Our university's rehabilitation workshop lends mobility aids to people who can still walk a little but can't get up alone.
We want a powered wheelchair that helps its user to stand and then serves as a powered walker.

1. Ten chairs a year, for users of up to 100 kg.
2. It brings the user from sitting to standing in 25 s at most. The user then walks inside it with both feet on the floor, and the seat mustn't be in the way.
3. The forearm supports are at most 800 mm above the floor for sitting and at least 950 mm for standing. Each bears 500 N about 300 mm ahead of the backrest, and stays put when power fails.
4. Top speed 6 km/h; ramps of 7 degrees; 5 km on a charge.
5. It passes a door with 800 mm clear width, casters in line, and fits a passenger lift 1,400 mm deep.
6. Our van's hoist takes 80 kg, so the empty chair must weigh less.
7. A rearward push of 200 N on the raised supports of the empty chair mustn't overturn it.
8. One stop control, in reach both seated and standing, halts every motor without software.
9. It charges from our 24 V chargers with three-pin XLR plugs, and can't be driven meanwhile.
10. For our guidance software it carries a forward camera, a forward distance reading to 3 m, and a computer with mobile data.
11. Use is indoors and on dry paved paths.
12. Parts and outside work should stay below 6,000 euros a chair.
13. We build it ourselves, as tube welders and light machinists. There is no money for moulds, and our press brake can't close a deep, narrow channel.

## Design

**A seat that leaves with the arms**

Sitting puts 1,000 N on the seat; standing puts 500 N on each arm. Between the two, the arms must rise and the seat must get out from behind the legs.

The obvious layout has one actuator for the seat's hinge and others for the arms. They would have to be kept in step by software, with a person on top. Instead I make the seat a link. Its rear corners hang from posts under the arms, and its front corners run on ball bearings in slotted rails. When the arms rise 360 mm, the rear edge goes up and the front edge rolls back. With 365 mm from pivot to rollers, the seat swings asin(360 × cos 3° / 365) = 80 degrees. One motion does both jobs. The slots are closed, and their rear ends stop the rollers about 8 degrees short of dead centre, so the seat can always come down again.

The seat slopes back 3 degrees and the lift leans back 6 from the vertical. The arm boards are 725 mm high at most when seated, and 1,054 mm at least when raised.

**What the screws must push**

Each arm hangs on a carriage that slides on a 20 mm hardened rod. The load acts 398 mm ahead of the rod, and the bushes' centres are 75 mm apart, so this lever alone loads each bush with 500 × 398 / 75 = 2,650 N. At a friction of 0.15 the pair drags with about 800 N, more than the user's own share. With the weight of arms and seat, each side needs about 1,510 N. A taller carriage would drag less, but would need longer rods for the same stroke.

A 150 W worm gearmotor gives 3 N m to a Tr16 × 4 screw. At 38 % efficiency that is 2π × 3 × 0.38 / 0.004 = 1,790 N. A ball screw would need a smaller motor, but it runs back under load and would need a brake; this one locks itself. A coupling joins the two worms, so the sides stay in step even without power. At 300 rpm the arms rise 20 mm/s. The last 10 mm are to run at 5 mm/s, which makes 19.5 s in all.

The rod's worst fore-and-aft bending comes at the bottom of the stroke: 199 N m × 412 / 525 = 156 N m, or 200 MPa. A 16 mm rod would see nearly 390 MPa and bend about 2.4 times as far. This moment pushes the rod's top forward with 199 / 0.525 = 380 N. A printed nylon bracket passes that to an upright only 8 degrees off the rod, so the forces along both are several times larger. Whether bracket and upright bear them, creep included, is still to be calculated. That bracket also forms the backrest's upper corner. The arms stand outside the rods, so some sideways bending comes on top; a cross tie between the carriages takes part of it.

The screws stand on thrust bearings in an aluminium beam, 60 × 25 mm, bolted and dowelled between steel side plates. Carriages are milled from 6061. The arms are pairs of 20 × 20 profile. If the two bars share the load, each sees 250 N × 230 mm = 58 N m at the post, about 80 MPa. Tongues on the arm plates lie in the profile's slots and carry the user; the bolts only hold the bars on.

**Frame and wheels**

The side frames are MIG-welded from steel tube, and bolted cross braces join them. Each side is flat enough to weld in one jig, which a welded box isn't. The braces are those of a folding chair, but lift, seat and tray hold this frame open. Steel suits our welders; the 80 kg limit puts aluminium into the lift, arms, seat frame and battery tray.

For the drive I take the brief's limits: 180 kg on 7 degrees needs 215 N, plus 35 N of rolling resistance. On two wheels of 200 mm radius that is 25 N m each. A standard 250 W wheelchair gearmotor with a spring brake gives 25 N m rated and 60 peak, and its 80 rpm makes 6 km/h. Hub motors would free room inside, but the price aim favours this common unit.

The drive wheels are sand-cast in A356, as a simple pattern pays for twenty a year where a mould wouldn't. A keyed steel hub keeps the key's pressure off the casting. The caster fork would be one deep U, which our brake can't close, so I bend a shallow crown and weld flat legs to it.

Saddles, hub and arm caps, footplates, caster wheels and sensor holders are sintered from nylon powder. They need no tools, and one piece can hold ribs, seats and screw pockets. Seat, backrest and arm boards are routed plywood.

**Keeping it on its wheels**

Raised and empty, the chair's centre of mass lies an estimated 140 mm ahead of the drive axle, and about 90 N at the arms lifts the casters. Moving the axle back would help, but a push of 200 N asks for 200 × 1,070 / 687 = 311 mm from axle to centre of mass, so it would have to go back by at least 170 mm. The big wheels would then reach further back than a pair of small ones does, and the longer wheelbase would need more room to turn into the passenger lift. So I add a bolted frame with two 75 mm wheels, 315 mm behind the axle and 46.5 mm off the floor. They touch after 8.7 degrees, so a 7 degree ramp is entered freely. The frame's cross tube also ties the motor plates together.

**Power, stop and leads**

Two 12 V, 12 Ah lead batteries stand in a tray between the side frames. The stop button is on the inner side of the right arm, a hand's breadth ahead of the joystick's stick. It lies in series with the power key in the main contactor's coil circuit, so either one cuts all four motors. The joystick's XLR socket locks out driving through its third pin.

Inductive switches end the lift's travel, and collars and stop screws meet 2 mm beyond. The leads of the joystick and the camera hang in loops, one on each side, with slack for the whole stroke. The lift motors stand tail to tail, so the right one's leads are crossed at the board.

**Building and servicing**

Side frames and braces come first, then gearmotors, tray, anti-tip frame and wheels. Side plates, beam and rods follow. Both carriages are run down onto their collars before the motor coupling is clamped, which sets them level. The back, seat and arms close the chair. The batteries go in last, from behind, and come out the same way once poles and clamp are free.

**Check against the brief**

- Ten a year, 100 kg: the processes suit the number. With 1,000 N in the middle of the seat, each seat bar sees 500 N × 365 mm / 4 = 46 N m, or 34 MPa; a load test is to come.
- Standing up: 19.5 s by calculation, once the footplates are folded up by hand, but the slow finish depends on control software still to be written. The raised seat reaches 217 mm ahead of the drive axle, so it stays behind the tray's front edge at 306 mm. Foot room: missed. The casters sweep 197 mm round their stems, to within 38 mm of the middle, so they can reach the feet in tight turns. The battery tray's front edge limits the stride to the rear; to be tested. The casters must become smaller, with less trail and a guard beside the feet; how small has to be worked out, and thresholds get harder to cross.
- Arm heights: met, 725 mm (at most 800) and 1,054 mm (at least 950). 500 N: at the stated place the lift has 1,790 N against about 1,510 N, but the screws push 55 mm inside the rods and the arms press 98 mm outside. If the cross tie takes none of this, friction brings the need to about 1,700 N. That rests on a guessed 0.15; to be tested, and a higher value asks for taller carriages. At the arm's tip the need rises to about 2,050 N a side, over the rating but below the 2,400 N peak. The screws hold without power.
- Speed: met, 6 km/h. Ramp: an 80 kg chair needs 25 N m a wheel, right at the rated torque and below the 60 peak. As the rolling resistance is a guess, the motors' heating on a long ramp must be checked. Range: I expect about 150 Wh for 5 km and some lifts, out of 288 Wh nominal, of which lead gives only some 60 % within an hour; to be tested, with larger batteries if it falls short.
- Door: met, 684 mm wide for 800. Passenger lift: met, 1,258 mm long for 1,400.
- Mass: my budget is 61 kg, though it may come out nearer 70. Both are below 80; to be weighed.
- Push: about 687 N × 398 / 1,115 = 245 N by estimate at 70 kg, but 598 × 398 / 1,115 = 213 N at 61 kg. At the boards' front ends, then 1,150 mm high, it is 207 N, and the smaller, lighter casters, turned to the rear, leave less. So the anti-tip wheels must stand further back, by an amount to be settled with the new casters; then to be tested.
- Stop and charging: met by the wiring.
- Guidance: the computer has a modem. The distance sensor reaches 4 m but sees only one narrow line past the left shin. On top of the back, 182 mm from the middle, a camera would look into the user's shoulder, as half a man's shoulders measure about 240. So it is screwed to the cap at the front of the left arm, with its lens 318 mm from the middle. A hand that hangs over the arm's end may still cover it; to be tested.
- Dry use: met; the only seals are those of the bearings and gearmotors.
- Cost: not costed, so the 6,000 euros aren't shown; quotes must be gathered and added up before release. Standard gearmotors, stock profile and printed nylon serve it.

Other points stay open. The mast is open, and the stops close to 2 mm, so fingers must stay away. It needs a cover over screws and stops; how that clears the carriages has to be worked out. The lift has no hand crank, so a dead battery leaves the user standing. The worms' shaft needs a drive for a cordless drill, as the stroke takes 360 / 4 × 20 = 1,800 turns. The shaft has no free end, and the motors leave only 26 mm for its coupling, so where the drill goes in has to be worked out. Full drive torque gives 600 N, and about 606 N would tip the empty, raised chair, or 528 N at 61 kg. Its casters lift long before, at roughly 528 × 140 / 398 = 186 N, so the drive controller is set to 1 m/s² at most when the chair speeds up forwards or slows down in reverse. At 61 kg that takes 61 N, and a 7 degree ramp adds 598 × sin 7° = 73 N. These 134 N leave the casters down; to be tested with the chair empty and raised. The spring brakes don't heed that setting. They have to hold 180 kg on the ramp, or 215 N, so stop button or power key can still lift these casters in reverse, until the anti-tip wheels touch. With the arms up, the reverse speed must be limited; the limit is still to be found, and to be tested too.

The model that follows doesn't have the smaller casters with their guard, the anti-tip wheels' new place, the mast cover, the drill drive or the limit on reverse speed yet: no release without them.

design.py (build123d, millimetres) builds the pieces and their assembly, and ends with product, the parts list, where each made piece names the folder of its shop programs. Its other words: bodies: what moves as one, the first standing still; joins: how the copies of a body hold; joints: a tree, each at 0 in the pose drawn; stops: copies that meet at the end of a range; loops: pins that close a linkage; couples: gears, screws, belts and cables; rolls: how it runs on the floor; cables: drawn only; order: each copy with the way it comes from, and how far; show: about six seconds of the product at work; along: threaded on before the wire is fixed; seat: steadied by a rider; carries: the load of its use; yearly: how many are made in a year; spec: the ratings, loads, sizes and flows of such a product; drives: what moves each axis; tools: tool points with their payload. Part 1 of 5:

FILE: design.py
"""Smart wheelchair and walker: a power chair whose arms ride up two rods and swing the seat upright."""

import math
from collections import namedtuple

from build123d import *

# x points forward, y to the user's left; of two copies the first is the right one.

SIDES = RIGHT, LEFT = -1, 1
UP, DOWN, FORE, AFT, TO_LEFT, TO_RIGHT = (0, 0, 1), (0, 0, -1), (1, 0, 0), (-1, 0, 0), (0, 1, 0), (0, -1, 0)
LOW = (Align.CENTER, Align.CENTER, Align.MIN)
PITCH = {3: 0.5, 4: 0.7, 5: 0.8, 6: 1, 8: 1.25, 12: 1.75}
CLEAR = {3: 3.4, 4: 4.5, 5: 5.5, 6: 6.6, 8: 9}

# A drilled hole: its mouth, its way in, and whether d is a thread, is reamed through or for a dowel, or has a countersink.
Drilling = namedtuple("Drilling", "at way d depth kind", defaults=[""])


def sin(degrees):
    return math.sin(math.radians(degrees))


def cos(degrees):
    return math.cos(math.radians(degrees))


def tan(degrees):
    return math.tan(math.radians(degrees))


def ring_of(radius, count, first=0):
    return [(radius * cos(first + 360 * k / count), radius * sin(first + 360 * k / count)) for k in range(count)]


# ---- Axes and frames
WHEEL_R, WHEEL_Y = 200, 304
FRAME_Y, STEM_X = 235, 512  # the side frames' planes, and the caster stems
CASTER_R, TRAIL = 125, 72
DUMP, SLOT_Z = 3, 503  # the seat slopes back; height of the slots' line over the axle
MAST_FOOT, MAST_LEAN = (-14, 0, 70), 3  # from the seat's frame
BACK_FOOT, BACK_LEAN = (112, 0, 20), 11
STROKE, PIVOT_U, SEAT_LINK = 360, 150, 365  # lift; the seat's pivot; from there to its rollers
TOE_IN, FOOT_HINGE, FOOT_RISE, FOOT_FOLD = 3, (252, 187), 7, 100

SEAT = Pos(0, 0, SLOT_Z) * Rot(0, -DUMP, 0)  # u along the slots, w square to them
MAST = SEAT * Pos(MAST_FOOT) * Rot(0, -MAST_LEAN, 0)  # a forward, h up the rods
BACK = SEAT * Pos(BACK_FOOT) * Rot(0, -BACK_LEAN, 0)  # from the lower rear edge of the back panel
PLUMB = (sin(DUMP), 0, cos(DUMP))  # the vertical, in the seat's frame


def stem_u(w):
    """Where the front upright's axis crosses the level w of the seat's frame."""
    return STEM_X / cos(DUMP) + w * tan(DUMP)


def in_seat(frame, x, z):
    """A point of another frame as (u, w)."""
    point = (SEAT.inverse() * frame * Pos(x, 0, z)).position
    return point.X, point.Z


# ---- Side frame
TOP_W, TOP_WIDE, TOP_HIGH, TOP_WALL, TOP_CORNER, TOP_REAR = -86, 25, 40, 2, 5, -10
TOP_UNDER, TOP_OVER, FRAME_FACE = TOP_W - TOP_HIGH / 2, TOP_W + TOP_HIGH / 2, FRAME_Y + TOP_WIDE / 2
TOP_FRONT = stem_u(TOP_W) - 8
UPRIGHT_D, UPRIGHT_WALL, UPRIGHT_FOOT, UPRIGHT_TOP = 32, 1.5, 330, 480
HOUSING_D, HOUSING_FOOT, HOUSING_L, HOUSING_BORE, UPPER_SEAT, SOCKET_DEEP = 38, 258, 76, 24, 54, 4
LOWER_D, LOWER_WALL, LOWER_BEND, LOWER_W, KINK_W, REAR_U = 25, 2, 65, -270, -238, 8
LOWER_PATH = [(stem_u(KINK_W) - 13, KINK_W), (395, KINK_W), (305, LOWER_W), (100, LOWER_W), (REAR_U, -195), (REAR_U, TOP_UNDER)]
LOOP_D, LOOP_WALL, LOOP_BEND, LOOP_W, LOOP_U = 19, 1.5, 38, -166, (42, 312)
LOOP_PATH = [(LOOP_U[0], TOP_UNDER), (LOOP_U[0], LOOP_W), (LOOP_U[1], LOOP_W), (LOOP_U[1], TOP_UNDER)]
PLATE_T, HEAVY_T = 4, 6  # steel plate
TIE_Z, TIE_R, STUB_X, STUB_R = (372, 415), 23, 42, 16
SENSOR_Z = sum(TIE_Z) / 2
STUB_L = TIE_Z[1] - TIE_Z[0] - PLATE_T
HANGER_D, HANGER_WALL, HANGER_BEND, HANGER_Z, HANGER_KNEE, HANGER_RAKE, HANGER_END = 22, 3, 90, 452, 146, 19, 199
STRUT_Z, STRUT_WALL, FOOT_BOLT_Z = 346, 2, (210, 233)


def hanger_x(z):
    return HANGER_KNEE + (HANGER_Z - z) * tan(HANGER_RAKE)


HANGER_PATH = [(12.5, HANGER_Z), (HANGER_KNEE, HANGER_Z), (hanger_x(HANGER_END), HANGER_END)]
STRUT_ENDS = (12, hanger_x(STRUT_Z) - 2)

# ---- Seat tubes, cross braces and slotted rails; the frame is that of a folding chair, but lift, seat and tray hold it open for good
SEAT_TUBE_D, SEAT_TUBE_WALL, SEAT_TUBE_W, SEAT_TUBE_U = 22, 1.5, -42, (128, 484)
BRACE, BRACE_WALL, BRACE_CORNER, BRACE_GAP, BRACE_TAIL = 20, 1.5, 3, 1.6, 12
BRACE_U = {LEFT: (142, 248)}  # by the seat tube that they hang from
BRACE_U[RIGHT] = (BRACE_U[LEFT][0] + BRACE + BRACE_GAP, BRACE_U[LEFT][1] - BRACE - BRACE_GAP)
LUG_EYE, LUG_R = (30, 15), 12  # from the lower tube's axis
BRACE_RUN, BRACE_DROP = 2 * FRAME_Y - LUG_EYE[0], SEAT_TUBE_W - LOWER_W - LUG_EYE[1]
BRACE_L = math.hypot(BRACE_RUN, BRACE_DROP)
BRACE_CROSS, CROSS_W = BRACE_L * FRAME_Y / BRACE_RUN, SEAT_TUBE_W - BRACE_DROP * FRAME_Y / BRACE_RUN
BRACE_ENDS, BRACE_SLEEVE = (4, BRACE_L + BRACE_TAIL), 12
SLOT, RAIL_HIGH, RAIL_REAR, RAIL_FEET, RAIL_FOOT = 22.6, 46, 161, (186, 325, 462), 44
SLOT_ENDS = (180, 528)  # closed at both ends: the rollers stand at 194 at full lift, and the rear end stops them 8 degrees short of dead centre
BRIDGE_U, BRIDGE_W, BRIDGE_SIZE, BRIDGE_WAY = 173, 17, (20, 54, 16), (23, 10)
SADDLES = {"deep": (36, 40, (281, 472)), "short": (48, 18, (420,))}  # length, skirt, places
SADDLE_WALL, SADDLE_BOLT_W = 4, -76

# ---- Drive but for the wheel: a bought gearmotor with an offset spur gearbox
MOTOR_LUGS, MOTOR_AXIS, IDLER_AXIS = [(-24.6, 42), (2, 55), (55, 2), (42, -24.6)], (-28, -28), (0, -38)
CASE_R, LOBE_R, CASE_BACK, COVER_T, MOTOR_D, MOTOR_END, BRAKE_L = 38, 32, -23, 8, 102, -108, 34
GEARS = [(8.5, 51), (11, 66)]  # pitch diameters of the two stages
SHAFT_D, SHAFT_SHOULDER, SHAFT_L, KEY, KEY_L, KEY_SUNK, KEY_TOP = 17, 18, 44, 6, 40, 3.5, 11.3  # the gearmotor is sold with a key of 6
MOTOR_PLATE = [(-42, 34), (0, 0), (34, -42), (52, -66), (72, -66), (132, -30), (132, 46), (30, 122), (4, 122), (4, 96), (-42, 56)]  # from the axle
RIM_R, FLANGE_R, RIM_HALF, FLANGE_TOP, DOME_TOP, DOME_UNDER = 150, 160, 16, 21, 18, 11
HUB_BACK = FRAME_FACE + SHAFT_SHOULDER - WHEEL_Y
HUB_SEAT, HUB_POCKET, HUB_WASHER = HUB_BACK + SHAFT_L + 1, 34, 4
HUB_D, HUB_FLANGE, HUB_FLANGE_T, HUB_TAP, HUB_SCREWS = 30, 56, 6, 12, ring_of(22.5, 6)  # the steel hub; its flange lies on the wheel at z = 0
WINDOWS, FIRST_WINDOW, WINDOW_VEE, RIM_SCREW_R, RIM_RING_T, RIM_TAP = 6, 20, 27, 139, 4, 10
RIM_SCREWS = ring_of(RIM_SCREW_R, WINDOWS, FIRST_WINDOW + 180 / WINDOWS)
CAP_D, CAP_H, CAP_FLOOR, CAP_TAP, CAP_SCREWS = 60, 20, 4, 8, ring_of(21.5, 3, 30)
TYRE_WIDE, TREAD_BLOCKS, TYRE_SQUEEZE, TYRE_STRETCH = 54, 60, 0.8, 0.025

# ---- Anti-tip frame: its wheels touch when the chair has reared nearly 9 degrees, so a ramp of 8 degrees is entered freely
TIP_BAR, TIP_BAR_D, TIP_BAR_WALL = (92, 164), 32, 1.5  # x and z of the cross tube
TIP_AXLE, TIP_Y, TIP_TAIL, TIP_ARM = (-315, 84), 80, 30, (20, 30, 1.5, 3)  # the arm's width, height, wall and corner
TIP_L, TIP_BOLTS, TIP_BAR_HALF = math.dist(TIP_BAR, TIP_AXLE), ring_of(32, 2, 30), FRAME_FACE - PLATE_T
TIP_ARM_ENDS = (5, TIP_L + TIP_TAIL)

# ---- Casters
FORK_INSIDE, CROWN_Z, CROWN_X, CROWN_LEG, CROWN_BEND = 62, 248, (-24, 32), 40, 8
FORK_LEG = [(CROWN_X[0], CROWN_Z - CROWN_LEG), (CROWN_X[0], 172), (66, 102), (95, 128), (CROWN_X[1], 184), (CROWN_X[1], CROWN_Z - CROWN_LEG)]
FORK_SLOT = (12, 174), (46, 146)
STEM_D, STEM_L, STEM_THREAD, COLLAR_D, CROWN_HOLE = 12, 100, 30, 16, 12.3
STEM_WASHER = HOUSING_FOOT - CROWN_Z - HEAVY_T
CASTER_SEAT, CASTER_FLANGE, CASTER_HALF, CASTER_HUB, CASTER_WIDE, SPOKES = 80, 88, 16, 20, 50, 6
CASTER_RING_T, CASTER_SCREWS, CASTER_HUB_D, CASTER_HUB_BORE = 3, ring_of(73, 3), 30, 18
CASTER_HUB_FLANGE, CASTER_HUB_T, CASTER_HUB_SCREWS = 54, 3, ring_of(21.5, 3)

# ---- Footrests
PIN_D, PIN_REAR, PLATE_REAR, FOOTPLATE_L, FOOTPLATE_W, KNUCKLE_R, LEDGE = 16, -30, 6, 128, 198, 14, (-36, -16)
WAVE_GAP, WAVE_SEAT, HEEL_PAD = 1.4, (26, 0.8), 28  # the wave washer's working height, and its recess in the cap
FOOT_SOCKET_D, FOOT_SOCKET_WALL, FOOT_SOCKET_L = 26.9, 2.3, 50  # 3/4 inch pipe, which slides over the hanger
PIN_FRONT, PIN_Y = PLATE_REAR + FOOTPLATE_L + WAVE_GAP, (FOOT_SOCKET_D - PIN_D) / 2
FOOT_BRACKET = [(-44, 56), (-26, 0), (-4, LEDGE[0]), (100, LEDGE[0]), (104, LEDGE[1]), (PLATE_REAR, LEDGE[1]), (PLATE_REAR, 10), (-12, 62)]  # from the hinge
FOOT_CAP_D, FOOT_CAP_T, BRACKET_T, KNOB_STUD = 30, 5, 10, 45

# ---- Mast and lift
SIDE_PLATE = [(-58, 86), (84, 94), (112, 62), (124, 10), (124, -100), (18, -100), (4, -50), (-52, -18)]
SIDE_BOLT_U, FRAME_SLEEVE, WELD_CHAMFER = (32, 105), 14, 1.5
BEAM_WIDE, BEAM_T, BEAM_BOLT_A, DOWEL_D, DOWEL_L = 60, 25, (-19, 19), 6, 16
ROD_D, ROD_Y, ROD_SUNK, ROD_TOP = 20, 200, 12, 536
SCREW_D, SCREW_Y, LEAD, THRUST_SUNK, THRUST_H, THRUST_D = 16, 145, 4, 4, 9, 24
JOURNAL_D, DRIVE_FLAT, DRIVE_END, THRUST_POCKET = 10, 4, -62, THRUST_D + 1
NUT_D, NUT_L, NUT_FLANGE, NUT_FLANGE_T, NUT_SCREWS = 28, 30, 48, 10, ring_of(19, 4, 45)
WORM_FEET, WORM_X, WORM_Z, WORM_CASE, WORM_RATIO = [(16, 28), (-16, 28), (-16, -28)], 25, -27, 54, 20
SPIGOT_D, SPIGOT_SEAT, WORM_TAP = 30, 3, 18  # the gearbox's spigot, and its recess in the beam
LIFT_MOTOR_D, LIFT_MOTOR_Y, MOTOR_TAIL, COUPLING = 52, (-36, -132), 11, (19, 6, 22)
FINGER_GAP, OVERRUN = 25, 2  # stays open under and over the carriages; the stops lie so far past the stroke
CARRIAGE_T, CARRIAGE_H, WING_T, CARRIAGE_IN, TOWER, SHOULDER_H = 40, (FINGER_GAP, 125), 25, 92, 44, 51
BUSH_D, BUSH_L, TIE_SCREW_Y, TIE_HALF, TIE_TAP = 23, 25, (104, 180), 192, 16
TIE_H = CARRIAGE_H[1] - WING_T / 2
END_STOP_Y, END_STOP_OUT, END_STOP_TAP = 172, 24, 14  # set to meet the head bracket before the rollers meet the slots' ends
ROD_SOCKET, SCREW_PASSAGE, NUT_SEAT = ROD_D, JOURNAL_D + 1, NUT_D + 0.2
PLATE_SCREWS = [(a, h) for a in (-11, 11) for h in (63, 103)]
HEAD_H, HEAD_A, HEAD_IN, CHEEK_A, CHEEK_DROP, HEAD_SCREW_Y = (515, 551), -20, 126, (22, 48), 12, 172
HEAD_FLOOR, HEAD_SEAT, HEAD_SEAT_L = 8, 26, 8.5  # over the end of the rod, and the seat of the 6000 bearing
TOP_SWITCH, SWITCH_RANGE = (-3, 229), 8  # a and y of the upper limit switch

# ---- Back, seat and arms
BAR, CORE, PLY, BOARD_T, END_TAP = 20, 4.2, 9, 6, 20  # 20 x 20 profile with slot 5
SLOT_LIP, SLOT_HALF = 1.8, [(2.5, 10), (2.5, 8.2), (5.75, 8.2), (5.75, 6.8), (2.6, 3.65)]
PACKER_T, PACKER_S, WASHER_T = 12, (-48, 36), {5: 1, 6: 1.6, 8: 2}
BACK_HALF = FRAME_FACE - PACKER_T
BACK_Y, BACK_H, BACK_BOTTOM = BACK_HALF - BAR / 2, 590, -38
BACK_BOLT_S, BACK_RAIL_S, BACK_SCREW_S, CHEEK_SCREW_S = (-28, 22), (78, BACK_H + BAR / 2), (45, 528), 578
SEAT_HALF, SEAT_U, SEAT_RAIL_U, SEAT_SCREW_U = 225, (138, 536), (195, 340, 485), (170, 462)
SEAT_Y, ROLLER_U, PIVOT_D, PIVOT_BUSH = SEAT_HALF - BAR / 2, PIVOT_U + SEAT_LINK, 12, 14
ARM_Y, ARM_W, ARM_U, ARM_CAP = 298, (139, 177), (-38, 562), 16
ARM_IN, ARM_UNDER, ARM_TOP, ARM_MID = ARM_Y - BAR / 2, ARM_W[0] - BAR / 2, ARM_W[1] + BAR / 2, sum(ARM_W) / 2
ARM_GAP = ARM_W[1] - ARM_W[0] - BAR
ARM_PLATE_T, ARM_PLATE_U, ARM_PLATE_UNDER, ARM_BOLT_U, MID_BOLT_U = 8, (-44, PIVOT_U - BAR / 2 - 0.2), 119, (24, 123), 345
TONGUE_REAR, TONGUE_WIDE, TONGUE_HIGH = 8, 4.9, 1.7  # for the profile's slot 5
CARRIAGE_OUT, POST_Y, POST_IN, POST_FOOT = ARM_IN - ARM_PLATE_T, ARM_IN - BAR / 2, ARM_IN - BAR, -26
PIVOT_SUNK = 14  # the shaft's seat in each post
BOARD_U, BOARD_WIDE, BOARD_SCREW_U = (12, 560), 32, (60, 535)
BELT_U, JOYSTICK_U = (254, 280), (392, 428)
STALK_U, BUCKLE_AT, BUCKLE_TURN, BUCKLE_SCREW_X = (200, BELT_U[0]), (232, -250), 40, (-13, 13)  # the buckle points across the lap
STALK = [(190, -ARM_Y - BAR / 2), (264, -ARM_Y - BAR / 2), (264, -236), (246, -220), (190, -268)]
ROLLER_GAP = FRAME_Y - SEAT_HALF - 3.5

# ---- Electrics
SHEET_T, SHEET_BEND, TRAY_T, TRAY_BEND = 2, 2, 4, 4
TRAY_U, TRAY_HALF, TRAY_FLOOR, TRAY_BOLT_U = (16, 290), 182, -312, (148, 240)
TRAY_FLANGE, TRAY_WAIST = LOWER_W - LOWER_D / 2, [(70, 206), (115, FRAME_FACE)]
BATTERY, BATTERY_U, BATTERY_GAP, CLAMP_BOLT_U = (98, 151, 95), 73, 8, (45, 101)
POLES, POLE_D, POLE_H = [(x, BATTERY[1] / 2 - 10) for x in (-32, 32)], 12, 4
CLAMP_W, CLAMP, CLAMP_T = TRAY_FLOOR + BATTERY[2], (80, 70), 6
NEST, NEST_T, NEST_PLAY = (2 * (BATTERY_U - TRAY_U[0]), 342), 6, 1
NEST_SCREWS = [(BATTERY_U + u, s * 163) for u in (-36, 36) for s in SIDES]
CONTROLLER, CONTROLLER_AT, COMPUTER, COMPUTER_AT, EAR_T, EAR_OUT = (148, 84, 45), (233, 0, 90), (96, 66, 30), (234, 128, 0), 3, 7  # u, y and turn
PLUG_NOSE, PLUG_GRIP = 8, 16
PLUGS = {  # its case, its width and height, and of each socket the face that it is in and its place along that face
    "Motor plug": (CONTROLLER, (24, 12), [(90, 54), (90, -54)]),
    "Joystick plug": (CONTROLLER, (16, 12), [(90, 16)]),
    "Power plug": (CONTROLLER, (22, 10), [(180, -20)]),
    "Link plug": (CONTROLLER, (10, 7), [(270, -30)]),
    "Computer plug": (COMPUTER, (16, 7), [(0, -12)]),
    "Camera plug": (COMPUTER, (12, 5), [(180, 0)]),
}
BREAKER_AT, CONTACTOR_AT, FUSE_AT, MINUS_AT, BASE_SCREW_Y = (168, -138), (212, -148), (274, -150), (272, -100), (-14, 14)
PANEL_U, PANEL_TOP, PANEL_STEP, PANEL_FOOT, PANEL_IN = (266, 440), -66, -112, -214, 28
PCB, PCB_AT, STANDOFF = (140, 86, 1.6), (358, -166), 10
PCB_HOLES = [(x * (PCB[0] / 2 - 5), y * (PCB[1] / 2 - 5)) for x in SIDES for y in SIDES]
POWER_SOCKETS = {"right motor": (64, 24, 0), "supply": (64, 0, 0), "left motor": (64, -24, 0)}  # x, y, and the way that the wires leave
SOCKETS = POWER_SOCKETS | {
    "right encoder": (-60, 26, 180), "left encoder": (-60, 12, 180), "lower limit": (-60, -1, 180), "upper limit": (-63, -13, 180), "drive link": (-63, -25, 180),
    "computer": (-49, -33, -90), "range sensor": (-32, -36, -90),
}
PANEL_Y = FRAME_Y - TOP_WIDE / 2 - SADDLE_WALL
STOP_AT, STOP_BOX, STOP_WALL, STOP_HOLE, STOP_EAR, STOP_SCREW_U = (506, -256, 156), (40, 40, 38), 3, 16.2, 5, (-27, 27)
SWITCH_FACE, SWITCH_SLOPE, SWITCH_Y, SWITCH_L, SWITCH_WALL = (135, -20), 15, POST_Y, 62, (44, 54)
SWITCH_SCREWS, SWITCH_BASE = [(61, 48), (26, 4)], 5
SWITCH_BRACKET = [(48, 62), (84, 48), (80, 34), (94, 12), (86, -20), (60, -22), (52, -40), (24, -26), (2, 0), (16, 14), (12, 28), (34, 38)]
CAMERA_TIE_U, RANGER_AT, SUPPLY_U = 370, (-49, -18), 331
LEAD_D, LOOM_D, SENSOR_LEAD_D, TIE_BAND = 7, 17, 3.5, (1.2, 4.8)  # the joystick's lead, the loom and a sensor's lead; a cable tie's section
ARM_TIE_U, LEG_TIE_W, LOOM_TIE_U, SEAT_TIE_U, CLIP_Y, CLIP_S = 320, -142, (135, 205), 360, 112, (170, 500)


def ears(size):
    """The four screws of a flanged case."""
    return [(x * (size[0] / 2 - 16), y * (size[1] / 2 + EAR_OUT)) for x in SIDES for y in SIDES]


def across(x, z, d, wide, kind=""):
    """A hole along y through a piece that is wide."""
    return Drilling((x, wide / 2, z), TO_RIGHT, d, wide, kind)


def down(x, y, d, top, depth, kind=""):
    return Drilling((x, y, top), DOWN, d, depth, kind)


def cope(at, way, d, reach=32):
    """The notch in a tube's end that fits round another tube, whose axis is at and way."""
    return Drilling(tuple(Vector(at) - Vector(way) * reach), way, d, 2 * reach, "cope")


def end_taps(start, end, d=5, depth=END_TAP):
    """A thread in each end of a piece that runs along x."""
    return [Drilling((start, 0, 0), FORE, d, depth, "tap"), Drilling((end, 0, 0), AFT, d, depth, "tap")]


SADDLE_U = sorted(u for _, _, places in SADDLES.values() for u in places)
BACK_RAIL_HALF, SEAT_RAIL_HALF = BACK_HALF - BAR, SEAT_HALF - BAR
CASE_SCREWS = [tuple((Pos(u, y) * Rot(0, 0, turn) * Pos(ear)).position)[:2] for size, (u, y, turn) in ((CONTROLLER, CONTROLLER_AT), (COMPUTER, COMPUTER_AT)) for ear in ears(size)]
BASE_SCREWS = [(at[0], at[1] + y) for at in (BREAKER_AT, CONTACTOR_AT, FUSE_AT, MINUS_AT) for y in BASE_SCREW_Y] + NEST_SCREWS
WORM_SCREWS = [(a, s * (SCREW_Y + y)) for s in SIDES for a, y in WORM_FEET]

# The holes that are drilled in a jig, each in its piece's own frame.
HOLES = {
    "top tube": [cope((stem_u(TOP_W), 0, 0), PLUMB, UPRIGHT_D), *[across(u, 0, FRAME_SLEEVE + 0.1, TOP_WIDE) for u in SIDE_BOLT_U], *[across(u, SADDLE_BOLT_W - TOP_W, CLEAR[5], TOP_WIDE) for u in SADDLE_U]],
    "front upright": [Drilling((0, -UPRIGHT_D / 2, SENSOR_Z - UPRIGHT_FOOT), TO_LEFT, 3.8, 4)],
    "lower tube": [cope((stem_u(KINK_W), 0, KINK_W), PLUMB, HOUSING_D), *[down(u, 0, CLEAR[6], LOWER_W + LOWER_D / 2, LOWER_D) for u in TRAY_BOLT_U]],
    "hanger": [cope((0, 0, HANGER_Z), UP, UPRIGHT_D), *[across(hanger_x(z), z, CLEAR[6], HANGER_D) for z in FOOT_BOLT_Z]],
    "hanger strut": [cope((0, 0, 0), UP, UPRIGHT_D), cope((hanger_x(STRUT_Z), 0, 0), (-sin(HANGER_RAKE), 0, cos(HANGER_RAKE)), HANGER_D)],
    "foot socket": [across((z - HANGER_END) / cos(HANGER_RAKE), 0, CLEAR[6], FOOT_SOCKET_D) for z in FOOT_BOLT_Z],
    "anti-tip arm": [cope((0, 0, 0), TO_LEFT, TIP_BAR_D), across(TIP_L, 0, BRACE_SLEEVE + 0.1, TIP_ARM[0])],
    "drive hub": [Drilling((x, y, -HUB_FLANGE_T), UP, CLEAR[5], HUB_FLANGE_T) for x, y in HUB_SCREWS],
    "caster hub": [Drilling((x, y, -CASTER_HUB), UP, 5.2, CASTER_HUB_T) for x, y in CASTER_HUB_SCREWS],
    "cross brace": [cope((0, 0, 0), UP, SEAT_TUBE_D), *[down(x, 0, BRACE_SLEEVE + 0.1, BRACE / 2, BRACE) for x in (BRACE_CROSS, BRACE_L)]],
    "slotted rail": [down(BRIDGE_U, s * BRIDGE_W, 4, HEAVY_T / 2, HEAVY_T, "tap through") for s in SIDES],
    "side plate": [down(*in_seat(MAST, 0, -BEAM_T / 2), DOWEL_D, PLATE_T / 2, PLATE_T, "ream")],
    "foot beam": [
        *[Drilling((a, s * FRAME_FACE, -BEAM_T / 2), (0, -s, 0), 8, 20, "tap") for s in SIDES for a in BEAM_BOLT_A],
        *[Drilling((0, s * FRAME_FACE, -BEAM_T / 2), (0, -s, 0), DOWEL_D, DOWEL_L, "dowel") for s in SIDES],
    ],
    "carriage": [*[Drilling((a, CARRIAGE_OUT, h), TO_RIGHT, 8, 21, "tap") for a, h in PLATE_SCREWS], *[Drilling((s * CARRIAGE_T / 2, y, TIE_H), (-s, 0, 0), 5, TIE_TAP, "tap") for s in SIDES for y in TIE_SCREW_Y]],
    "back upright": [across(s, 0, CLEAR[5], BAR) for s in (*BACK_BOLT_S, BACK_RAIL_S[0])],
    "back rail": end_taps(-BACK_RAIL_HALF, BACK_RAIL_HALF),
    "seat rail": end_taps(-SEAT_RAIL_HALF, SEAT_RAIL_HALF),
    "seat bar": [across(PIVOT_U, 0, PIVOT_BUSH, BAR, "ream"), across(ROLLER_U, 0, 8, BAR, "tap through"), *[across(u, 0, CLEAR[5], BAR) for u in SEAT_RAIL_U], *[down(u, 0, 5, BAR / 2, BAR, "tap through") for u in SEAT_SCREW_U]],
    "cross tie": [down(s * y, 0, CLEAR[5], BAR / 2, BAR) for s in SIDES for y in TIE_SCREW_Y],
    "arm bar": [*end_taps(*ARM_U), *[across(u, 0, CLEAR[5], BAR) for u in (*ARM_BOLT_U, PIVOT_U)], down(MID_BOLT_U, 0, CLEAR[6], BAR / 2, BAR), *[down(u, 0, CLEAR[5], BAR / 2, BAR) for u in (STALK_U[0], *BELT_U, *JOYSTICK_U, *BOARD_SCREW_U)]],
    "battery nest": [down(u, y, 4, NEST_T / 2, NEST_T, "tap through") for u, y in NEST_SCREWS],
    "battery tray": [down(u, y, 4, TRAY_FLOOR, TRAY_T, "tap through") for u, y in CASE_SCREWS],
}
SHAFTS = {  # diameter, length, chamfer, thread, its depth, tapped ends
    "foot pin": (PIN_D, PIN_FRONT - PIN_REAR, 0.5, 6, 14, 1),
    "guide rod": (ROD_D - 0.04, ROD_TOP + ROD_SUNK, 1, 8, 20, 2),
    "pivot shaft": (PIVOT_D - 0.04, 2 * (POST_IN + PIVOT_SUNK), 0.5, 6, 18, 2),
}
SINK = {CLEAR[5]: 11.2, CLEAR[8]: 18}  # ISO 10642


# ---- Features that many pieces share
def toward(at, way, x=None):
    """The place at a point whose z axis points that way."""
    return Location(Plane(at, x_dir=x, z_dir=way))


def bore(at, way, d, depth):
    with Locations(toward(at, way)):
        Cylinder(d / 2, depth, align=LOW, mode=Mode.SUBTRACT)


def lead_in(at, way, d, size=0.5):
    """The chamfer at the mouth of a bore."""
    with Locations(toward(at, way)):
        Cone(d / 2 + size, d / 2, size, align=LOW, mode=Mode.SUBTRACT)


def drill(holes):
    for hole in holes:
        bore(hole.at, hole.way, hole.d, hole.depth)
        if hole.kind == "tap":  # the tap drill goes three pitches deeper
            bore(hole.at, hole.way, hole.d - PITCH[hole.d], hole.depth + 3 * PITCH[hole.d])
        if hole.kind == "dowel":  # the drill's point
            with Locations(toward(hole.at, hole.way) * Pos(0, 0, hole.depth)):
                Cone(hole.d / 2, 0, 0.3 * hole.d, align=LOW, mode=Mode.SUBTRACT)
        if hole.kind == "sink":
            with Locations(toward(hole.at, hole.way)):
                Cone(SINK[hole.d] / 2, 0, SINK[hole.d] / 2, align=LOW, mode=Mode.SUBTRACT)


def circles(points, d, mode=Mode.SUBTRACT):
    with Locations(*points):
        Circle(d / 2, mode=mode)


def rounded(points, radius):
    """A polygon with round corners."""
    with BuildSketch() as outline:
        Polygon(*points, align=None)
        fillet(outline.vertices(), radius)
    return outline.sketch


def link(a, ra, b, rb):
    """Two circles and the tangents between them."""
    a, b = Vector(a), Vector(b)
    line, lean = math.degrees(math.atan2((b - a).Y, (b - a).X)), math.degrees(math.acos((ra - rb) / (b - a).length))
    one, other = (Vector(cos(line + s * lean), sin(line + s * lean)) for s in SIDES)
    ahead = (b - a).normalized()
    with BuildSketch() as outline:
        with BuildLine():
            Line(a + one * ra, b + one * rb)
            ThreePointArc(b + one * rb, b + ahead * rb, b + other * rb)
            Line(b + other * rb, a + other * ra)
            ThreePointArc(a + other * ra, a - ahead * ra, a + one * ra)
        make_face()
    return outline.sketch


def turned(section):
    """A round piece from its half section of (r, z), or (r, z, radius of that corner)."""
    with BuildPart() as piece:
        with BuildSketch(Plane.XZ) as half:
            Polygon(*[corner[:2] for corner in section], align=None)
            for r, z, radius in (corner for corner in section if len(corner) == 3):
                fillet(half.vertices().sort_by_distance((r, z))[0], radius)
        revolve(axis=Axis.Z)
    return piece.part


def sleeve(outside, inside, length):
    with BuildPart() as piece:
        with BuildSketch():
            Circle(outside / 2)
            Circle(inside / 2, mode=Mode.SUBTRACT)
        extrude(amount=length)
    return piece.part


def shaft(d, length, lead, thread, depth, ends):
    with BuildPart() as bar:
        Cylinder(d / 2, length, align=LOW)
        chamfer(bar.edges().filter_by(GeomType.CIRCLE), lead)
        drill([down(0, 0, thread, length, depth, "tap"), Drilling((0, 0, 0), UP, thread, depth, "tap")][:ends])
    return bar.part


def straight_tube(d, wall, start, end, holes=()):
    with BuildPart() as tube:
        with BuildSketch(Plane.YZ.offset(start)):
            Circle(d / 2)
            Circle(d / 2 - wall, mode=Mode.SUBTRACT)
        extrude(amount=end - start)
        drill(holes)
    return tube.part


def bent_tube(d, wall, path, radius, holes=()):
    with BuildPart() as tube:
        with BuildLine(Plane.XZ) as line:
            FilletPolyline(*path, radius=radius)
        with BuildSketch(Plane(line.line @ 0, z_dir=line.line % 0)):
            Circle(d / 2)
            Circle(d / 2 - wall, mode=Mode.SUBTRACT)
        sweep(path=line.line)
        drill(holes)
    return tube.part


def box_tube(wide, high, wall, corner, start, end, holes):
    with BuildPart() as tube:
        with BuildSketch(Plane.YZ.offset(start)):
            RectangleRounded(wide, high, corner)
            RectangleRounded(wide - 2 * wall, high - 2 * wall, corner - wall, mode=Mode.SUBTRACT)
        extrude(amount=end - start)
        drill(holes)
    return tube.part


def profile_section():
    """20 x 20 aluminium profile with four slots of 5."""
    with BuildSketch() as section:
        RectangleRounded(BAR, BAR, 1.5)
        with PolarLocations(0, 4):
            Polygon(*[(-x, y) for x, y in SLOT_HALF], *SLOT_HALF[::-1], align=None, mode=Mode.SUBTRACT)
        Circle(CORE / 2, mode=Mode.SUBTRACT)
    return section.sketch


def profile(start, end, holes):
    with BuildPart() as bar:
        extrude(Plane.YZ.offset(start) * profile_section(), amount=end - start)
        drill(holes)
    return bar.part


def flat_bar(wide, high, start, end, holes):
    with BuildPart() as bar:
        with BuildSketch(Plane.YZ.offset(start)):
            Rectangle(wide, high)
        extrude(amount=end - start)
        drill(holes)
    return bar.part


def folded_section(path, thickness, radius):
    """The section of a bent sheet round its middle line."""
    with BuildSketch() as section:
        with BuildLine():
            FilletPolyline(*path, radius=radius + thickness / 2)
            offset(amount=thickness / 2, kind=Kind.INTERSECTION, side=Side.LEFT, closed=True)
        make_face()
        with BuildLine():
            FilletPolyline(*path, radius=radius + thickness / 2)
            offset(amount=thickness / 2, kind=Kind.INTERSECTION, side=Side.RIGHT, closed=True)
        make_face()
    return section.sketch


# ---- Side frame: a MIG weldment of steel tube
def make_top_tube():
    return box_tube(TOP_WIDE, TOP_HIGH, TOP_WALL, TOP_CORNER, TOP_REAR, TOP_FRONT, HOLES["top tube"])


def make_frame_sleeve():  # welded into the top tube and ground flush, so that the bolts clamp solid steel
    with BuildPart() as piece:
        add(sleeve(*SPACERS["frame sleeve"]))
        chamfer(piece.edges().filter_by(GeomType.CIRCLE).sort_by(SortBy.RADIUS)[-2:], WELD_CHAMFER)
    return piece.part


def make_front_upright():
    with BuildPart() as tube:
        add(sleeve(UPRIGHT_D, UPRIGHT_D - 2 * UPRIGHT_WALL, UPRIGHT_TOP - UPRIGHT_FOOT))
        drill(HOLES["front upright"])
    return tube.part


def housing_bore(seat=13.99, wide=8, mouth=14.49):
    """Seats for two 6001 bearings, 0.02 tight and bored after welding, and the socket of the upright."""
    waist, socket, floor = HOUSING_BORE / 2, UPRIGHT_D / 2 + 0.1, HOUSING_L - SOCKET_DEEP
    lower = [(mouth, 0), (seat, mouth - seat), (seat, wide), (waist, wide)]
    upper = [(waist, UPPER_SEAT), (seat, UPPER_SEAT), (seat, UPPER_SEAT + wide + 1 - 2 * (mouth - seat)), (mouth, UPPER_SEAT + wide + 1), (mouth, floor), (socket, floor), (socket, HOUSING_L)]
    return lower, upper


def make_caster_housing():
    lower, upper = housing_bore()
    return turned([*lower, *upper, (HOUSING_D / 2, HOUSING_L), (HOUSING_D / 2, 0)])


def make_lower_tube():
    return bent_tube(LOWER_D, LOWER_WALL, LOWER_PATH, LOWER_BEND, HOLES["lower tube"])


def make_loop_tube():
    return bent_tube(LOOP_D, LOOP_WALL, LOOP_PATH, LOOP_BEND)


def make_hanger():
    return bent_tube(HANGER_D, HANGER_WALL, HANGER_PATH, HANGER_BEND, HOLES["hanger"])


def make_hanger_strut():
    return straight_tube(LOOP_D, STRUT_WALL, *STRUT_ENDS, HOLES["hanger strut"])


def make_tie_plate():
    with BuildPart() as plate:
        with BuildSketch():
            add(link((0, 0), TIE_R, (STUB_X, 0), STUB_R))
            Circle(UPRIGHT_D / 2 + 0.15, mode=Mode.SUBTRACT)
            circles([(STUB_X, 0)], HANGER_D - 2 * HANGER_WALL)
        extrude(amount=PLATE_T / 2, both=True)
    return plate.part


def make_socket_tube():
    return straight_tube(HANGER_D, HANGER_WALL, 0, STUB_L)


def make_motor_plate():
    with BuildPart() as plate:
        with BuildSketch():
            add(rounded(MOTOR_PLATE, 6))
            for lobe in (IDLER_AXIS, IDLER_AXIS[::-1]):  # room for the gearbox, which lies either way round
                add(link((0, 0), CASE_R + 0.5, lobe, LOBE_R + 0.5), mode=Mode.SUBTRACT)
            circles(MOTOR_LUGS, CLEAR[6])
            circles([(TIP_BAR[0] + x, TIP_BAR[1] - WHEEL_R + z) for x, z in TIP_BOLTS], CLEAR[8])
        extrude(amount=HEAVY_T / 2, both=True)
    return plate.part


def make_brace_lug():
    with BuildPart() as lug:
        with BuildSketch():
            add(link((0, 0), LUG_R - 2, LUG_EYE, LUG_R))
            Circle(LOWER_D / 2, mode=Mode.SUBTRACT)
            circles([LUG_EYE], CLEAR[8])
        extrude(amount=PLATE_T / 2, both=True)
    return lug.part


# ---- Anti-tip frame: a weldment that is bolted between the motor plates, and also ties the side frames
def make_anti_tip_bar():
    return straight_tube(TIP_BAR_D, TIP_BAR_WALL, -TIP_BAR_HALF, TIP_BAR_HALF)


def make_anti_tip_flange():
    with BuildPart() as flange:
        with BuildSketch():
            for bolt in TIP_BOLTS:
                add(link((0, 0), TIP_BAR_D / 2 + 5, bolt, 11))
            circles(TIP_BOLTS, CLEAR[8])
            circles([(0, 0)], TIP_BAR_D - 10)  # vents the tube
        extrude(amount=PLATE_T / 2, both=True)
    return flange.part


def make_anti_tip_arm():
    return box_tube(*TIP_ARM, *TIP_ARM_ENDS, HOLES["anti-tip arm"])


def make_anti_tip_sleeve():  # keeps the axle bolt from crushing the arm
    return sleeve(*SPACERS["anti-tip sleeve"])


def make_anti_tip_spindle():  # the wheel turns on it
    return sleeve(*SPACERS["anti-tip spindle"])


# ---- Seat tube with its rail and two braces: a weldment that lies in the saddles
def make_seat_tube():
    return straight_tube(SEAT_TUBE_D, SEAT_TUBE_WALL, *SEAT_TUBE_U)


def make_cross_brace():
    return box_tube(BRACE, BRACE, BRACE_WALL, BRACE_CORNER, *BRACE_ENDS, HOLES["cross brace"])


def make_slotted_rail():
    sole = SEAT_TUBE_W + SEAT_TUBE_D / 2
    with BuildPart() as rail:
        with BuildSketch():
            with Locations((SLOT_ENDS[1] / 2, 0)):
                SlotCenterToCenter(SLOT_ENDS[1], RAIL_HIGH)
            split(bisect_by=Plane.YZ.offset(RAIL_REAR))
            with Locations((sum(SLOT_ENDS) / 2, 0)):
                SlotCenterToCenter(SLOT_ENDS[1] - SLOT_ENDS[0], SLOT, mode=Mode.SUBTRACT)
            with Locations(*[(u, sole) for u in RAIL_FEET]):
                Trapezoid(RAIL_FOOT + 6, -sole - RAIL_HIGH / 2, 70, rotation=180, align=(Align.CENTER, Align.MAX))
        extrude(amount=HEAVY_T / 2, both=True)
        drill(HOLES["slotted rail"])
    return rail.part


def make_rail_bridge():
    """Covers the slot's rear end against fingers; the roller's screw runs in under it."""
    long, high, thick = BRIDGE_SIZE
    with BuildPart() as bridge:
        Box(long, high, thick, align=LOW)
        fillet(bridge.edges().filter_by(Axis.Z), 3)
        Box(long, *BRIDGE_WAY, align=LOW, mode=Mode.SUBTRACT)
        with Locations(*[(0, s * BRIDGE_W, thick) for s in SIDES]):
            CounterBoreHole(CLEAR[4] / 2, 4, 5)
    return bridge.part


def saddle(kind):
    long, skirt, _ = SADDLES[kind]
    cradle = SEAT_TUBE_W - TOP_OVER
    with BuildPart() as block:
        with BuildSketch(Plane.XZ):
            add(rounded([(-long / 2, cradle - 4), (-long / 2, -skirt), (long / 2, -skirt), (long / 2, cradle - 4)], 4))
        extrude(amount=TOP_WIDE / 2 + SADDLE_WALL, both=True)
        with BuildSketch(Plane.YZ):
            with Locations((0, -TOP_HIGH)):
                RectangleRounded(TOP_WIDE + 0.1, 2 * TOP_HIGH, TOP_CORNER - 1)
            circles([(0, cradle)], SEAT_TUBE_D, Mode.ADD)
        extrude(amount=long, both=True, mode=Mode.SUBTRACT)
        with Locations((0, 0, -SADDLES["short"][1])):  # the inner skirt is always short
            Box(2 * long, TOP_WIDE, TOP_HIGH, align=(Align.CENTER, Align.MAX, Align.MAX), mode=Mode.SUBTRACT)
        drill([across(0, SADDLE_BOLT_W - TOP_OVER, CLEAR[5], 2 * TOP_WIDE)])
    return block.part


def make_deep_saddle():
    return saddle("deep")


def make_short_saddle():
    return saddle("short")


# ---- Drive wheel: a sand casting with six scooped windows; a ring clamps the solid tyre
def window_vee(apex, nose, z):
    with BuildSketch(Plane.XY.offset(z)) as vee:
        far = FLANGE_R + 10
        Polygon((apex, 0), (far, -(far - apex) * tan(WINDOW_VEE)), (far, (far - apex) * tan(WINDOW_VEE)), align=None)
        fillet(vee.vertices().sort_by(Axis.X)[0], nose)
    return vee.sketch


def wheel_face(stock=0):
    """(r, z) of the outer side: dome, dish and the rim's lip."""
    seat = [(0, DOME_TOP + stock), (CAP_D / 2 + 2, DOME_TOP + stock), (CAP_D / 2 + 4, DOME_TOP)]
    return seat + [(57, DOME_TOP, 15), (70, 8, 15), (140, 6, 5), (143, 15, 3), (148, 16, 2), (149, FLANGE_TOP), (FLANGE_R, FLANGE_TOP, 3)]


def wheel_casting(stock=0, scooped=True):
    """The wheel as cast, with stock on the faces that are machined."""
    back, inner = -stock, -RIM_HALF - stock
    rear = [(FLANGE_R + 0.1, RIM_HALF), (RIM_R, RIM_HALF), (RIM_R - 0.6, inner), (143, inner), (142, 0, 4), (67, 2, 15), (55, DOME_UNDER, 10), (HUB_FLANGE / 2 + 3, DOME_UNDER - 3, 4), (HUB_FLANGE / 2 + 2, back), (0, back)]
    with BuildPart() as wall:
        loft([window_vee(55, 18, 4), window_vee(77, 12, 2 - RIM_HALF)], ruled=True)
        Cylinder(RIM_R - 4, 4 * FLANGE_TOP, mode=Mode.INTERSECT)
    with BuildPart() as scoop:
        loft([window_vee(62, 14, 9), window_vee(98, 6, -RIM_HALF - 4)], ruled=True)
        Cone(137, 139, 2 * FLANGE_TOP, mode=Mode.INTERSECT)
    with BuildPart() as wheel:
        add(turned(wheel_face(stock) + rear))
        with PolarLocations(0, WINDOWS, FIRST_WINDOW):
            add(wall.part)
        with BuildSketch(Plane.XY.offset(3)):  # bosses for the ring's screws
            with PolarLocations(RIM_SCREW_R + 0.5, WINDOWS, FIRST_WINDOW + 180 / WINDOWS):
                Trapezoid(24, 17, 72, rotation=90)
        extrude(amount=inner - 3, taper=2)
        if scooped:
            with PolarLocations(0, WINDOWS, FIRST_WINDOW):
                add(scoop.part, mode=Mode.SUBTRACT)
    return wheel.part


def make_drive_wheel():
    with BuildPart() as wheel:
        add(wheel_casting())
        bore((0, 0, 0), UP, HUB_D, HUB_SEAT)  # H7 for the hub's pilot
        lead_in((0, 0, 0), UP, HUB_D)
        bore((0, 0, HUB_SEAT), UP, HUB_POCKET, DOME_TOP - HUB_SEAT)
        drill([Drilling((x, y, 0), UP, 5, HUB_TAP, "tap") for x, y in HUB_SCREWS])
        drill([Drilling((x, y, -RIM_HALF), UP, 5, RIM_TAP, "tap") for x, y in RIM_SCREWS])
        drill([down(x, y, 3, DOME_TOP, CAP_TAP, "tap") for x, y in CAP_SCREWS])
    return wheel.part


def hub_sides(lead=0.5):
    """(r, z) from the hub's inner end to its flange, and from the flange to the end of its pilot."""
    barrel, pilot, flange = HUB_D / 2, HUB_D / 2 - 0.015, HUB_FLANGE / 2
    return [(barrel - lead, HUB_BACK), (barrel, HUB_BACK + lead), (barrel, -HUB_FLANGE_T), (flange, -HUB_FLANGE_T)], [(flange, 0), (pilot, 0), (pilot, HUB_SEAT - lead), (pilot - lead, HUB_SEAT)]


def make_drive_hub():  # takes the key's torque off the casting
    inner, outer = hub_sides()
    with BuildPart() as hub:
        add(turned([(SHAFT_D / 2, HUB_BACK), *inner, *outer, (SHAFT_D / 2, HUB_SEAT)]))
        lead_in((0, 0, HUB_BACK), UP, SHAFT_D)
        with Locations((KEY_TOP / 2, 0, HUB_BACK)):  # keyway DIN 6885
            Box(KEY_TOP, KEY, HUB_SEAT - HUB_BACK, align=LOW, mode=Mode.SUBTRACT)
        drill(HOLES["drive hub"])
    return hub.part


def make_rim_ring():
    with BuildPart() as ring:
        with BuildSketch():
            Circle(FLANGE_R)
            Circle(RIM_SCREW_R + 2, mode=Mode.SUBTRACT)
            circles(RIM_SCREWS, 16, Mode.ADD)
            circles(RIM_SCREWS, CLEAR[5])
        extrude(amount=RIM_RING_T / 2, both=True)
    return ring.part


def make_hub_cap():
    with BuildPart() as cap:
        Cone(CAP_D / 2, CAP_D / 2 - 2, CAP_H, align=LOW)
        fillet(cap.edges().group_by(Axis.Z)[-1], 4)
        with PolarLocations(CAP_D / 2 + 2.5, 12):  # finger flutes
            Cylinder(5, CAP_H, align=LOW, mode=Mode.SUBTRACT)
        bore((0, 0, 0), UP, HUB_POCKET, CAP_H - 4)
        with Locations(*[(x, y, CAP_H) for x, y in CAP_SCREWS]):
            CounterBoreHole(CLEAR[3] / 2, 3.2, CAP_H - CAP_FLOOR)
    return cap.part


# ---- Caster
def crown_path():
    half, top = (FORK_INSIDE + HEAVY_T) / 2, HEAVY_T / 2
    return [(-half, -CROWN_LEG), (-half, top), (half, top), (half, -CROWN_LEG)]


def make_fork_crown():  # the legs are welded to it, as the brake can't close so deep a U
    with BuildPart() as crown:
        extrude(Plane.YZ.offset(CROWN_X[0]) * folded_section(crown_path(), HEAVY_T, CROWN_BEND), amount=CROWN_X[1] - CROWN_X[0])
        bore((0, 0, 0), UP, CROWN_HOLE, HEAVY_T)
    return crown.part


def make_fork_leg():
    with BuildPart() as leg:
        with BuildSketch() as outline:
            Polygon(*FORK_LEG, align=None)
            fillet(outline.vertices().sort_by(Axis.Y)[:4], 15)
            circles([(TRAIL, CASTER_R)], 8.3)
            add(link(FORK_SLOT[0], 4, FORK_SLOT[1], 3), mode=Mode.SUBTRACT)
        extrude(amount=PLATE_T / 2, both=True)
    return leg.part


SPACERS = {  # outside, bore, length
    "stem spacer": (COLLAR_D, STEM_D + 0.2, UPPER_SEAT - 8),
    "stem washer": (COLLAR_D, STEM_D + 0.2, STEM_WASHER),
    "hub spacer": (12, 8.2, 2 * CASTER_HUB - 14),
    "axle spacer": (12, 8.2, FORK_INSIDE / 2 - CASTER_HUB),
    "roller spacer": (12, 8.2, ROLLER_GAP),
    "arm spacer": (12, CLEAR[6], ARM_GAP),
    "pivot sleeve": (COLLAR_D, PIVOT_D + 0.2, POST_IN - SEAT_HALF - 1.3),
    "foot cap": (FOOT_CAP_D, CLEAR[6], FOOT_CAP_T),
    "brace sleeve": (BRACE_SLEEVE, 8.2, BRACE),
    "wheel washer": (24, 8.4, HUB_WASHER),
    "frame sleeve": (FRAME_SLEEVE, CLEAR[8], TOP_WIDE),
    "rod sleeve": (12, 8.2, HEAD_FLOOR),
    "stop collar": (30, ROD_D + 0.5, CARRIAGE_H[0] - OVERRUN),
    "anti-tip sleeve": (BRACE_SLEEVE, 8.2, TIP_ARM[0]),
    "anti-tip spindle": (11.8, 8.2, 39),  # for a wheel with a bore of 12 and a hub of 38
}


def make_brace_sleeve():  # keeps the bolts from crushing the tube
    return sleeve(*SPACERS["brace sleeve"])


def make_wheel_washer():
    return sleeve(*SPACERS["wheel washer"])


def make_stem_spacer():
    return sleeve(*SPACERS["stem spacer"])


def make_stem_washer():
    return sleeve(*SPACERS["stem washer"])


def make_hub_spacer():
    return sleeve(*SPACERS["hub spacer"])


def make_axle_spacer():
    return sleeve(*SPACERS["axle spacer"])


def make_dust_ring():
    return sleeve(HOUSING_D, COLLAR_D + 0.6, 3)


def hub_bore(seat=10.995, wide=7, lead=0.5):
    """From either end: the seat of a 608 bearing, 0.01 tight."""
    return [(seat + lead, 0), (seat, -lead), (seat, -wide), (CASTER_HUB_BORE / 2, -wide)]


def caster_hub_outside(lead=0.5):
    """(r, z) from the rim of its flange to its far end."""
    barrel, shoulder = CASTER_HUB_D / 2, CASTER_HUB_T - CASTER_HUB
    return [(CASTER_HUB_FLANGE / 2, shoulder), (barrel, shoulder), (barrel, CASTER_HUB - lead), (barrel - lead, CASTER_HUB)]


def make_caster_hub():  # its flange is screwed to the wheel, and takes the side loads
    seat = [(r, CASTER_HUB + z) for r, z in hub_bore()]
    with BuildPart() as hub:
        add(turned([(CASTER_HUB_FLANGE / 2, -CASTER_HUB), *caster_hub_outside(), *seat, *[(r, -z) for r, z in seat[::-1]]]))
        drill(HOLES["caster hub"])
    return hub.part


def make_caster_wheel():
    rim = CASTER_SEAT - 6
    with BuildPart() as wheel:
        with BuildSketch():
            Circle(CASTER_SEAT)
            Circle(rim, mode=Mode.SUBTRACT)
            circles(ring_of(CASTER_SCREWS[0][0], SPOKES), 12, Mode.ADD)
        extrude(amount=CASTER_HALF, both=True)
        with BuildSketch():
            with PolarLocations(0, SPOKES):
                Polygon((0, -8), (rim + 1, -4.5), (rim + 1, 4.5), (0, 8), align=None)
        extrude(amount=CASTER_HALF - 5, both=True)
        with BuildSketch():
            Circle(CASTER_HUB_D / 2 + 4)
            circles(CASTER_HUB_SCREWS, 11, Mode.ADD)
        extrude(amount=CASTER_HUB - CASTER_HUB_T, both=True)
        Hole(CASTER_HUB_D / 2 + 0.1)
        drill([Drilling((x, y, CASTER_HUB_T - CASTER_HUB), UP, 3.8, 19) for x, y in CASTER_HUB_SCREWS])
        for s in SIDES:  # pilot holes for the rings' screws
            for x, y in CASTER_SCREWS:
                bore((s * x, y, s * CASTER_HALF), (0, 0, -s), 2.8, 13)
    return wheel.part


def make_caster_ring():
    with BuildPart() as ring:
        with BuildSketch():
            Circle(CASTER_FLANGE)
            Circle(CASTER_SEAT - 2, mode=Mode.SUBTRACT)
            circles(CASTER_SCREWS, 14, Mode.ADD)
            circles(CASTER_SCREWS, 3.9)
        extrude(amount=CASTER_RING_T / 2, both=True)
    return ring.part


# ---- Footrest
def foot_bracket_holes():
    """The hanger's two holes, from the footplate's hinge."""
    hinge = Pos(FOOT_HINGE) * Rot(0, 0, FOOT_RISE)
    places = [(hinge.inverse() * Pos(hanger_x(z), z)).position for z in FOOT_BOLT_Z]
    return [down(at.X, at.Y, CLEAR[6], BRACKET_T / 2, BRACKET_T) for at in places]


def make_foot_bracket():
    with BuildPart() as bracket:
        extrude(rounded(FOOT_BRACKET, 3), amount=BRACKET_T / 2, both=True)
        drill(foot_bracket_holes())
    return bracket.part


def make_foot_socket():  # welded to the bracket: it takes the foot's moments, and leaves the two bolts only shear
    return straight_tube(FOOT_SOCKET_D, FOOT_SOCKET_WALL, 0, FOOT_SOCKET_L, HOLES["foot socket"])


def make_foot_pin():
    return shaft(*SHAFTS["foot pin"])


def make_foot_cap():
    with BuildPart() as cap:
        add(sleeve(*SPACERS["foot cap"]))
        bore((0, 0, 0), UP, *WAVE_SEAT)
    return cap.part

def make_footplate():
    """It folds about x and reaches along y. Its rear heel pad bears on the root of the bracket's ledge; folded up, its tab does."""
    half, heel, top, rim = FOOTPLATE_L / 2, -PIN_D / 2, 3, 14
    with BuildPart() as plate:
        with BuildSketch(Plane.YZ):
            Polygon((heel, top), (heel, LEDGE[0] + 2), (6, LEDGE[0] + 2), (70, top - rim - 4), (FOOTPLATE_W, top - rim + 3), (FOOTPLATE_W, top), align=None)
        extrude(amount=half, both=True)
        with BuildSketch():
            with Locations((0, FOOTPLATE_W)):
                RectangleRounded(FOOTPLATE_L, 2 * FOOTPLATE_W, 18, align=(Align.CENTER, Align.MAX))
        extrude(amount=50, both=True, mode=Mode.INTERSECT)
        with BuildSketch(Plane.XY.offset(top)):  # the tread lies in a raised border
            with Locations((0, FOOTPLATE_W / 2 + 8)):
                RectangleRounded(FOOTPLATE_L - 16, FOOTPLATE_W - 32, 11)
        extrude(amount=-1, mode=Mode.SUBTRACT)
        with BuildSketch(Plane.XY.offset(top - 5)):  # ribs underneath
            with Locations((0, FOOTPLATE_W / 2 + 5)):
                with GridLocations(FOOTPLATE_L / 4 - 2, 0, 4, 1):
                    RectangleRounded(FOOTPLATE_L / 4 - 7, FOOTPLATE_W - 28, 8)
        extrude(amount=LEDGE[0], mode=Mode.SUBTRACT)
        with Locations((0, heel, 0)):
            Box(FOOTPLATE_L - 2 * HEEL_PAD, 3, -2 * LEDGE[0], mode=Mode.SUBTRACT)
        with BuildSketch(Plane.YZ):
            Circle(KNUCKLE_R)
        extrude(amount=half, both=True)
        with BuildSketch(Plane.YZ.offset(4 - half), Plane.YZ.offset(half - HEEL_PAD)):  # a tab at each end, for either side
            with Locations(Rot(0, 0, -FOOT_FOLD)):
                Polygon((0, 0), (heel - 8, 0), (heel - 8, LEDGE[1]), (heel - 1, LEDGE[1]), align=None)
        extrude(amount=HEEL_PAD - 4)
        bore((-half, 0, 0), FORE, PIN_D + 0.4, FOOTPLATE_L)
    return plate.part


# ---- Mast
def beam_bolts():
    return [in_seat(MAST, a, -BEAM_T / 2) for a in BEAM_BOLT_A]


def back_bolts():
    return [in_seat(BACK, -BAR / 2, s) for s in BACK_BOLT_S]


def make_side_plate():
    with BuildPart() as plate:
        with BuildSketch() as outline:
            Polygon(*SIDE_PLATE, align=None)
            corners = outline.vertices()
            fillet([v for v in corners if v.X > 0 and v.Y > 0] + [corners.sort_by_distance(SIDE_PLATE[-1])[0]], 28)
            fillet([v for v in outline.vertices() if v.X == SIDE_PLATE[0][0] or v.Y == SIDE_PLATE[4][1]], 5)
            circles([*beam_bolts(), *[(u, TOP_W) for u in SIDE_BOLT_U]], CLEAR[8])
            circles([*back_bolts(), *SWITCH_SCREWS], CLEAR[5])
        extrude(amount=PLATE_T / 2, both=True)
        drill(HOLES["side plate"])
    return plate.part


def make_foot_beam():
    with BuildPart() as beam:
        with Locations((0, 0, -BEAM_T)):
            Box(BEAM_WIDE, 2 * FRAME_FACE, BEAM_T, align=LOW)
        with Locations(*[(0, s * ROD_Y) for s in SIDES]):
            CounterBoreHole(CLEAR[8] / 2, ROD_SOCKET / 2, ROD_SUNK)
        with Locations(*[(0, s * SCREW_Y) for s in SIDES]):  # pocket of the 51100 thrust bearing, with 0.5 round it
            CounterBoreHole(SCREW_PASSAGE / 2, THRUST_POCKET / 2, THRUST_SUNK)
        for s in SIDES:
            bore((0, s * SCREW_Y, -BEAM_T), UP, SPIGOT_D, SPIGOT_SEAT)
            lead_in((0, s * SCREW_Y, -BEAM_T), UP, SPIGOT_D)
            lead_in((0, s * ROD_Y, 0), DOWN, ROD_SOCKET)
        drill([Drilling((a, y, -BEAM_T), UP, 5, WORM_TAP, "tap") for a, y in WORM_SCREWS])
        drill(HOLES["foot beam"])
    return beam.part
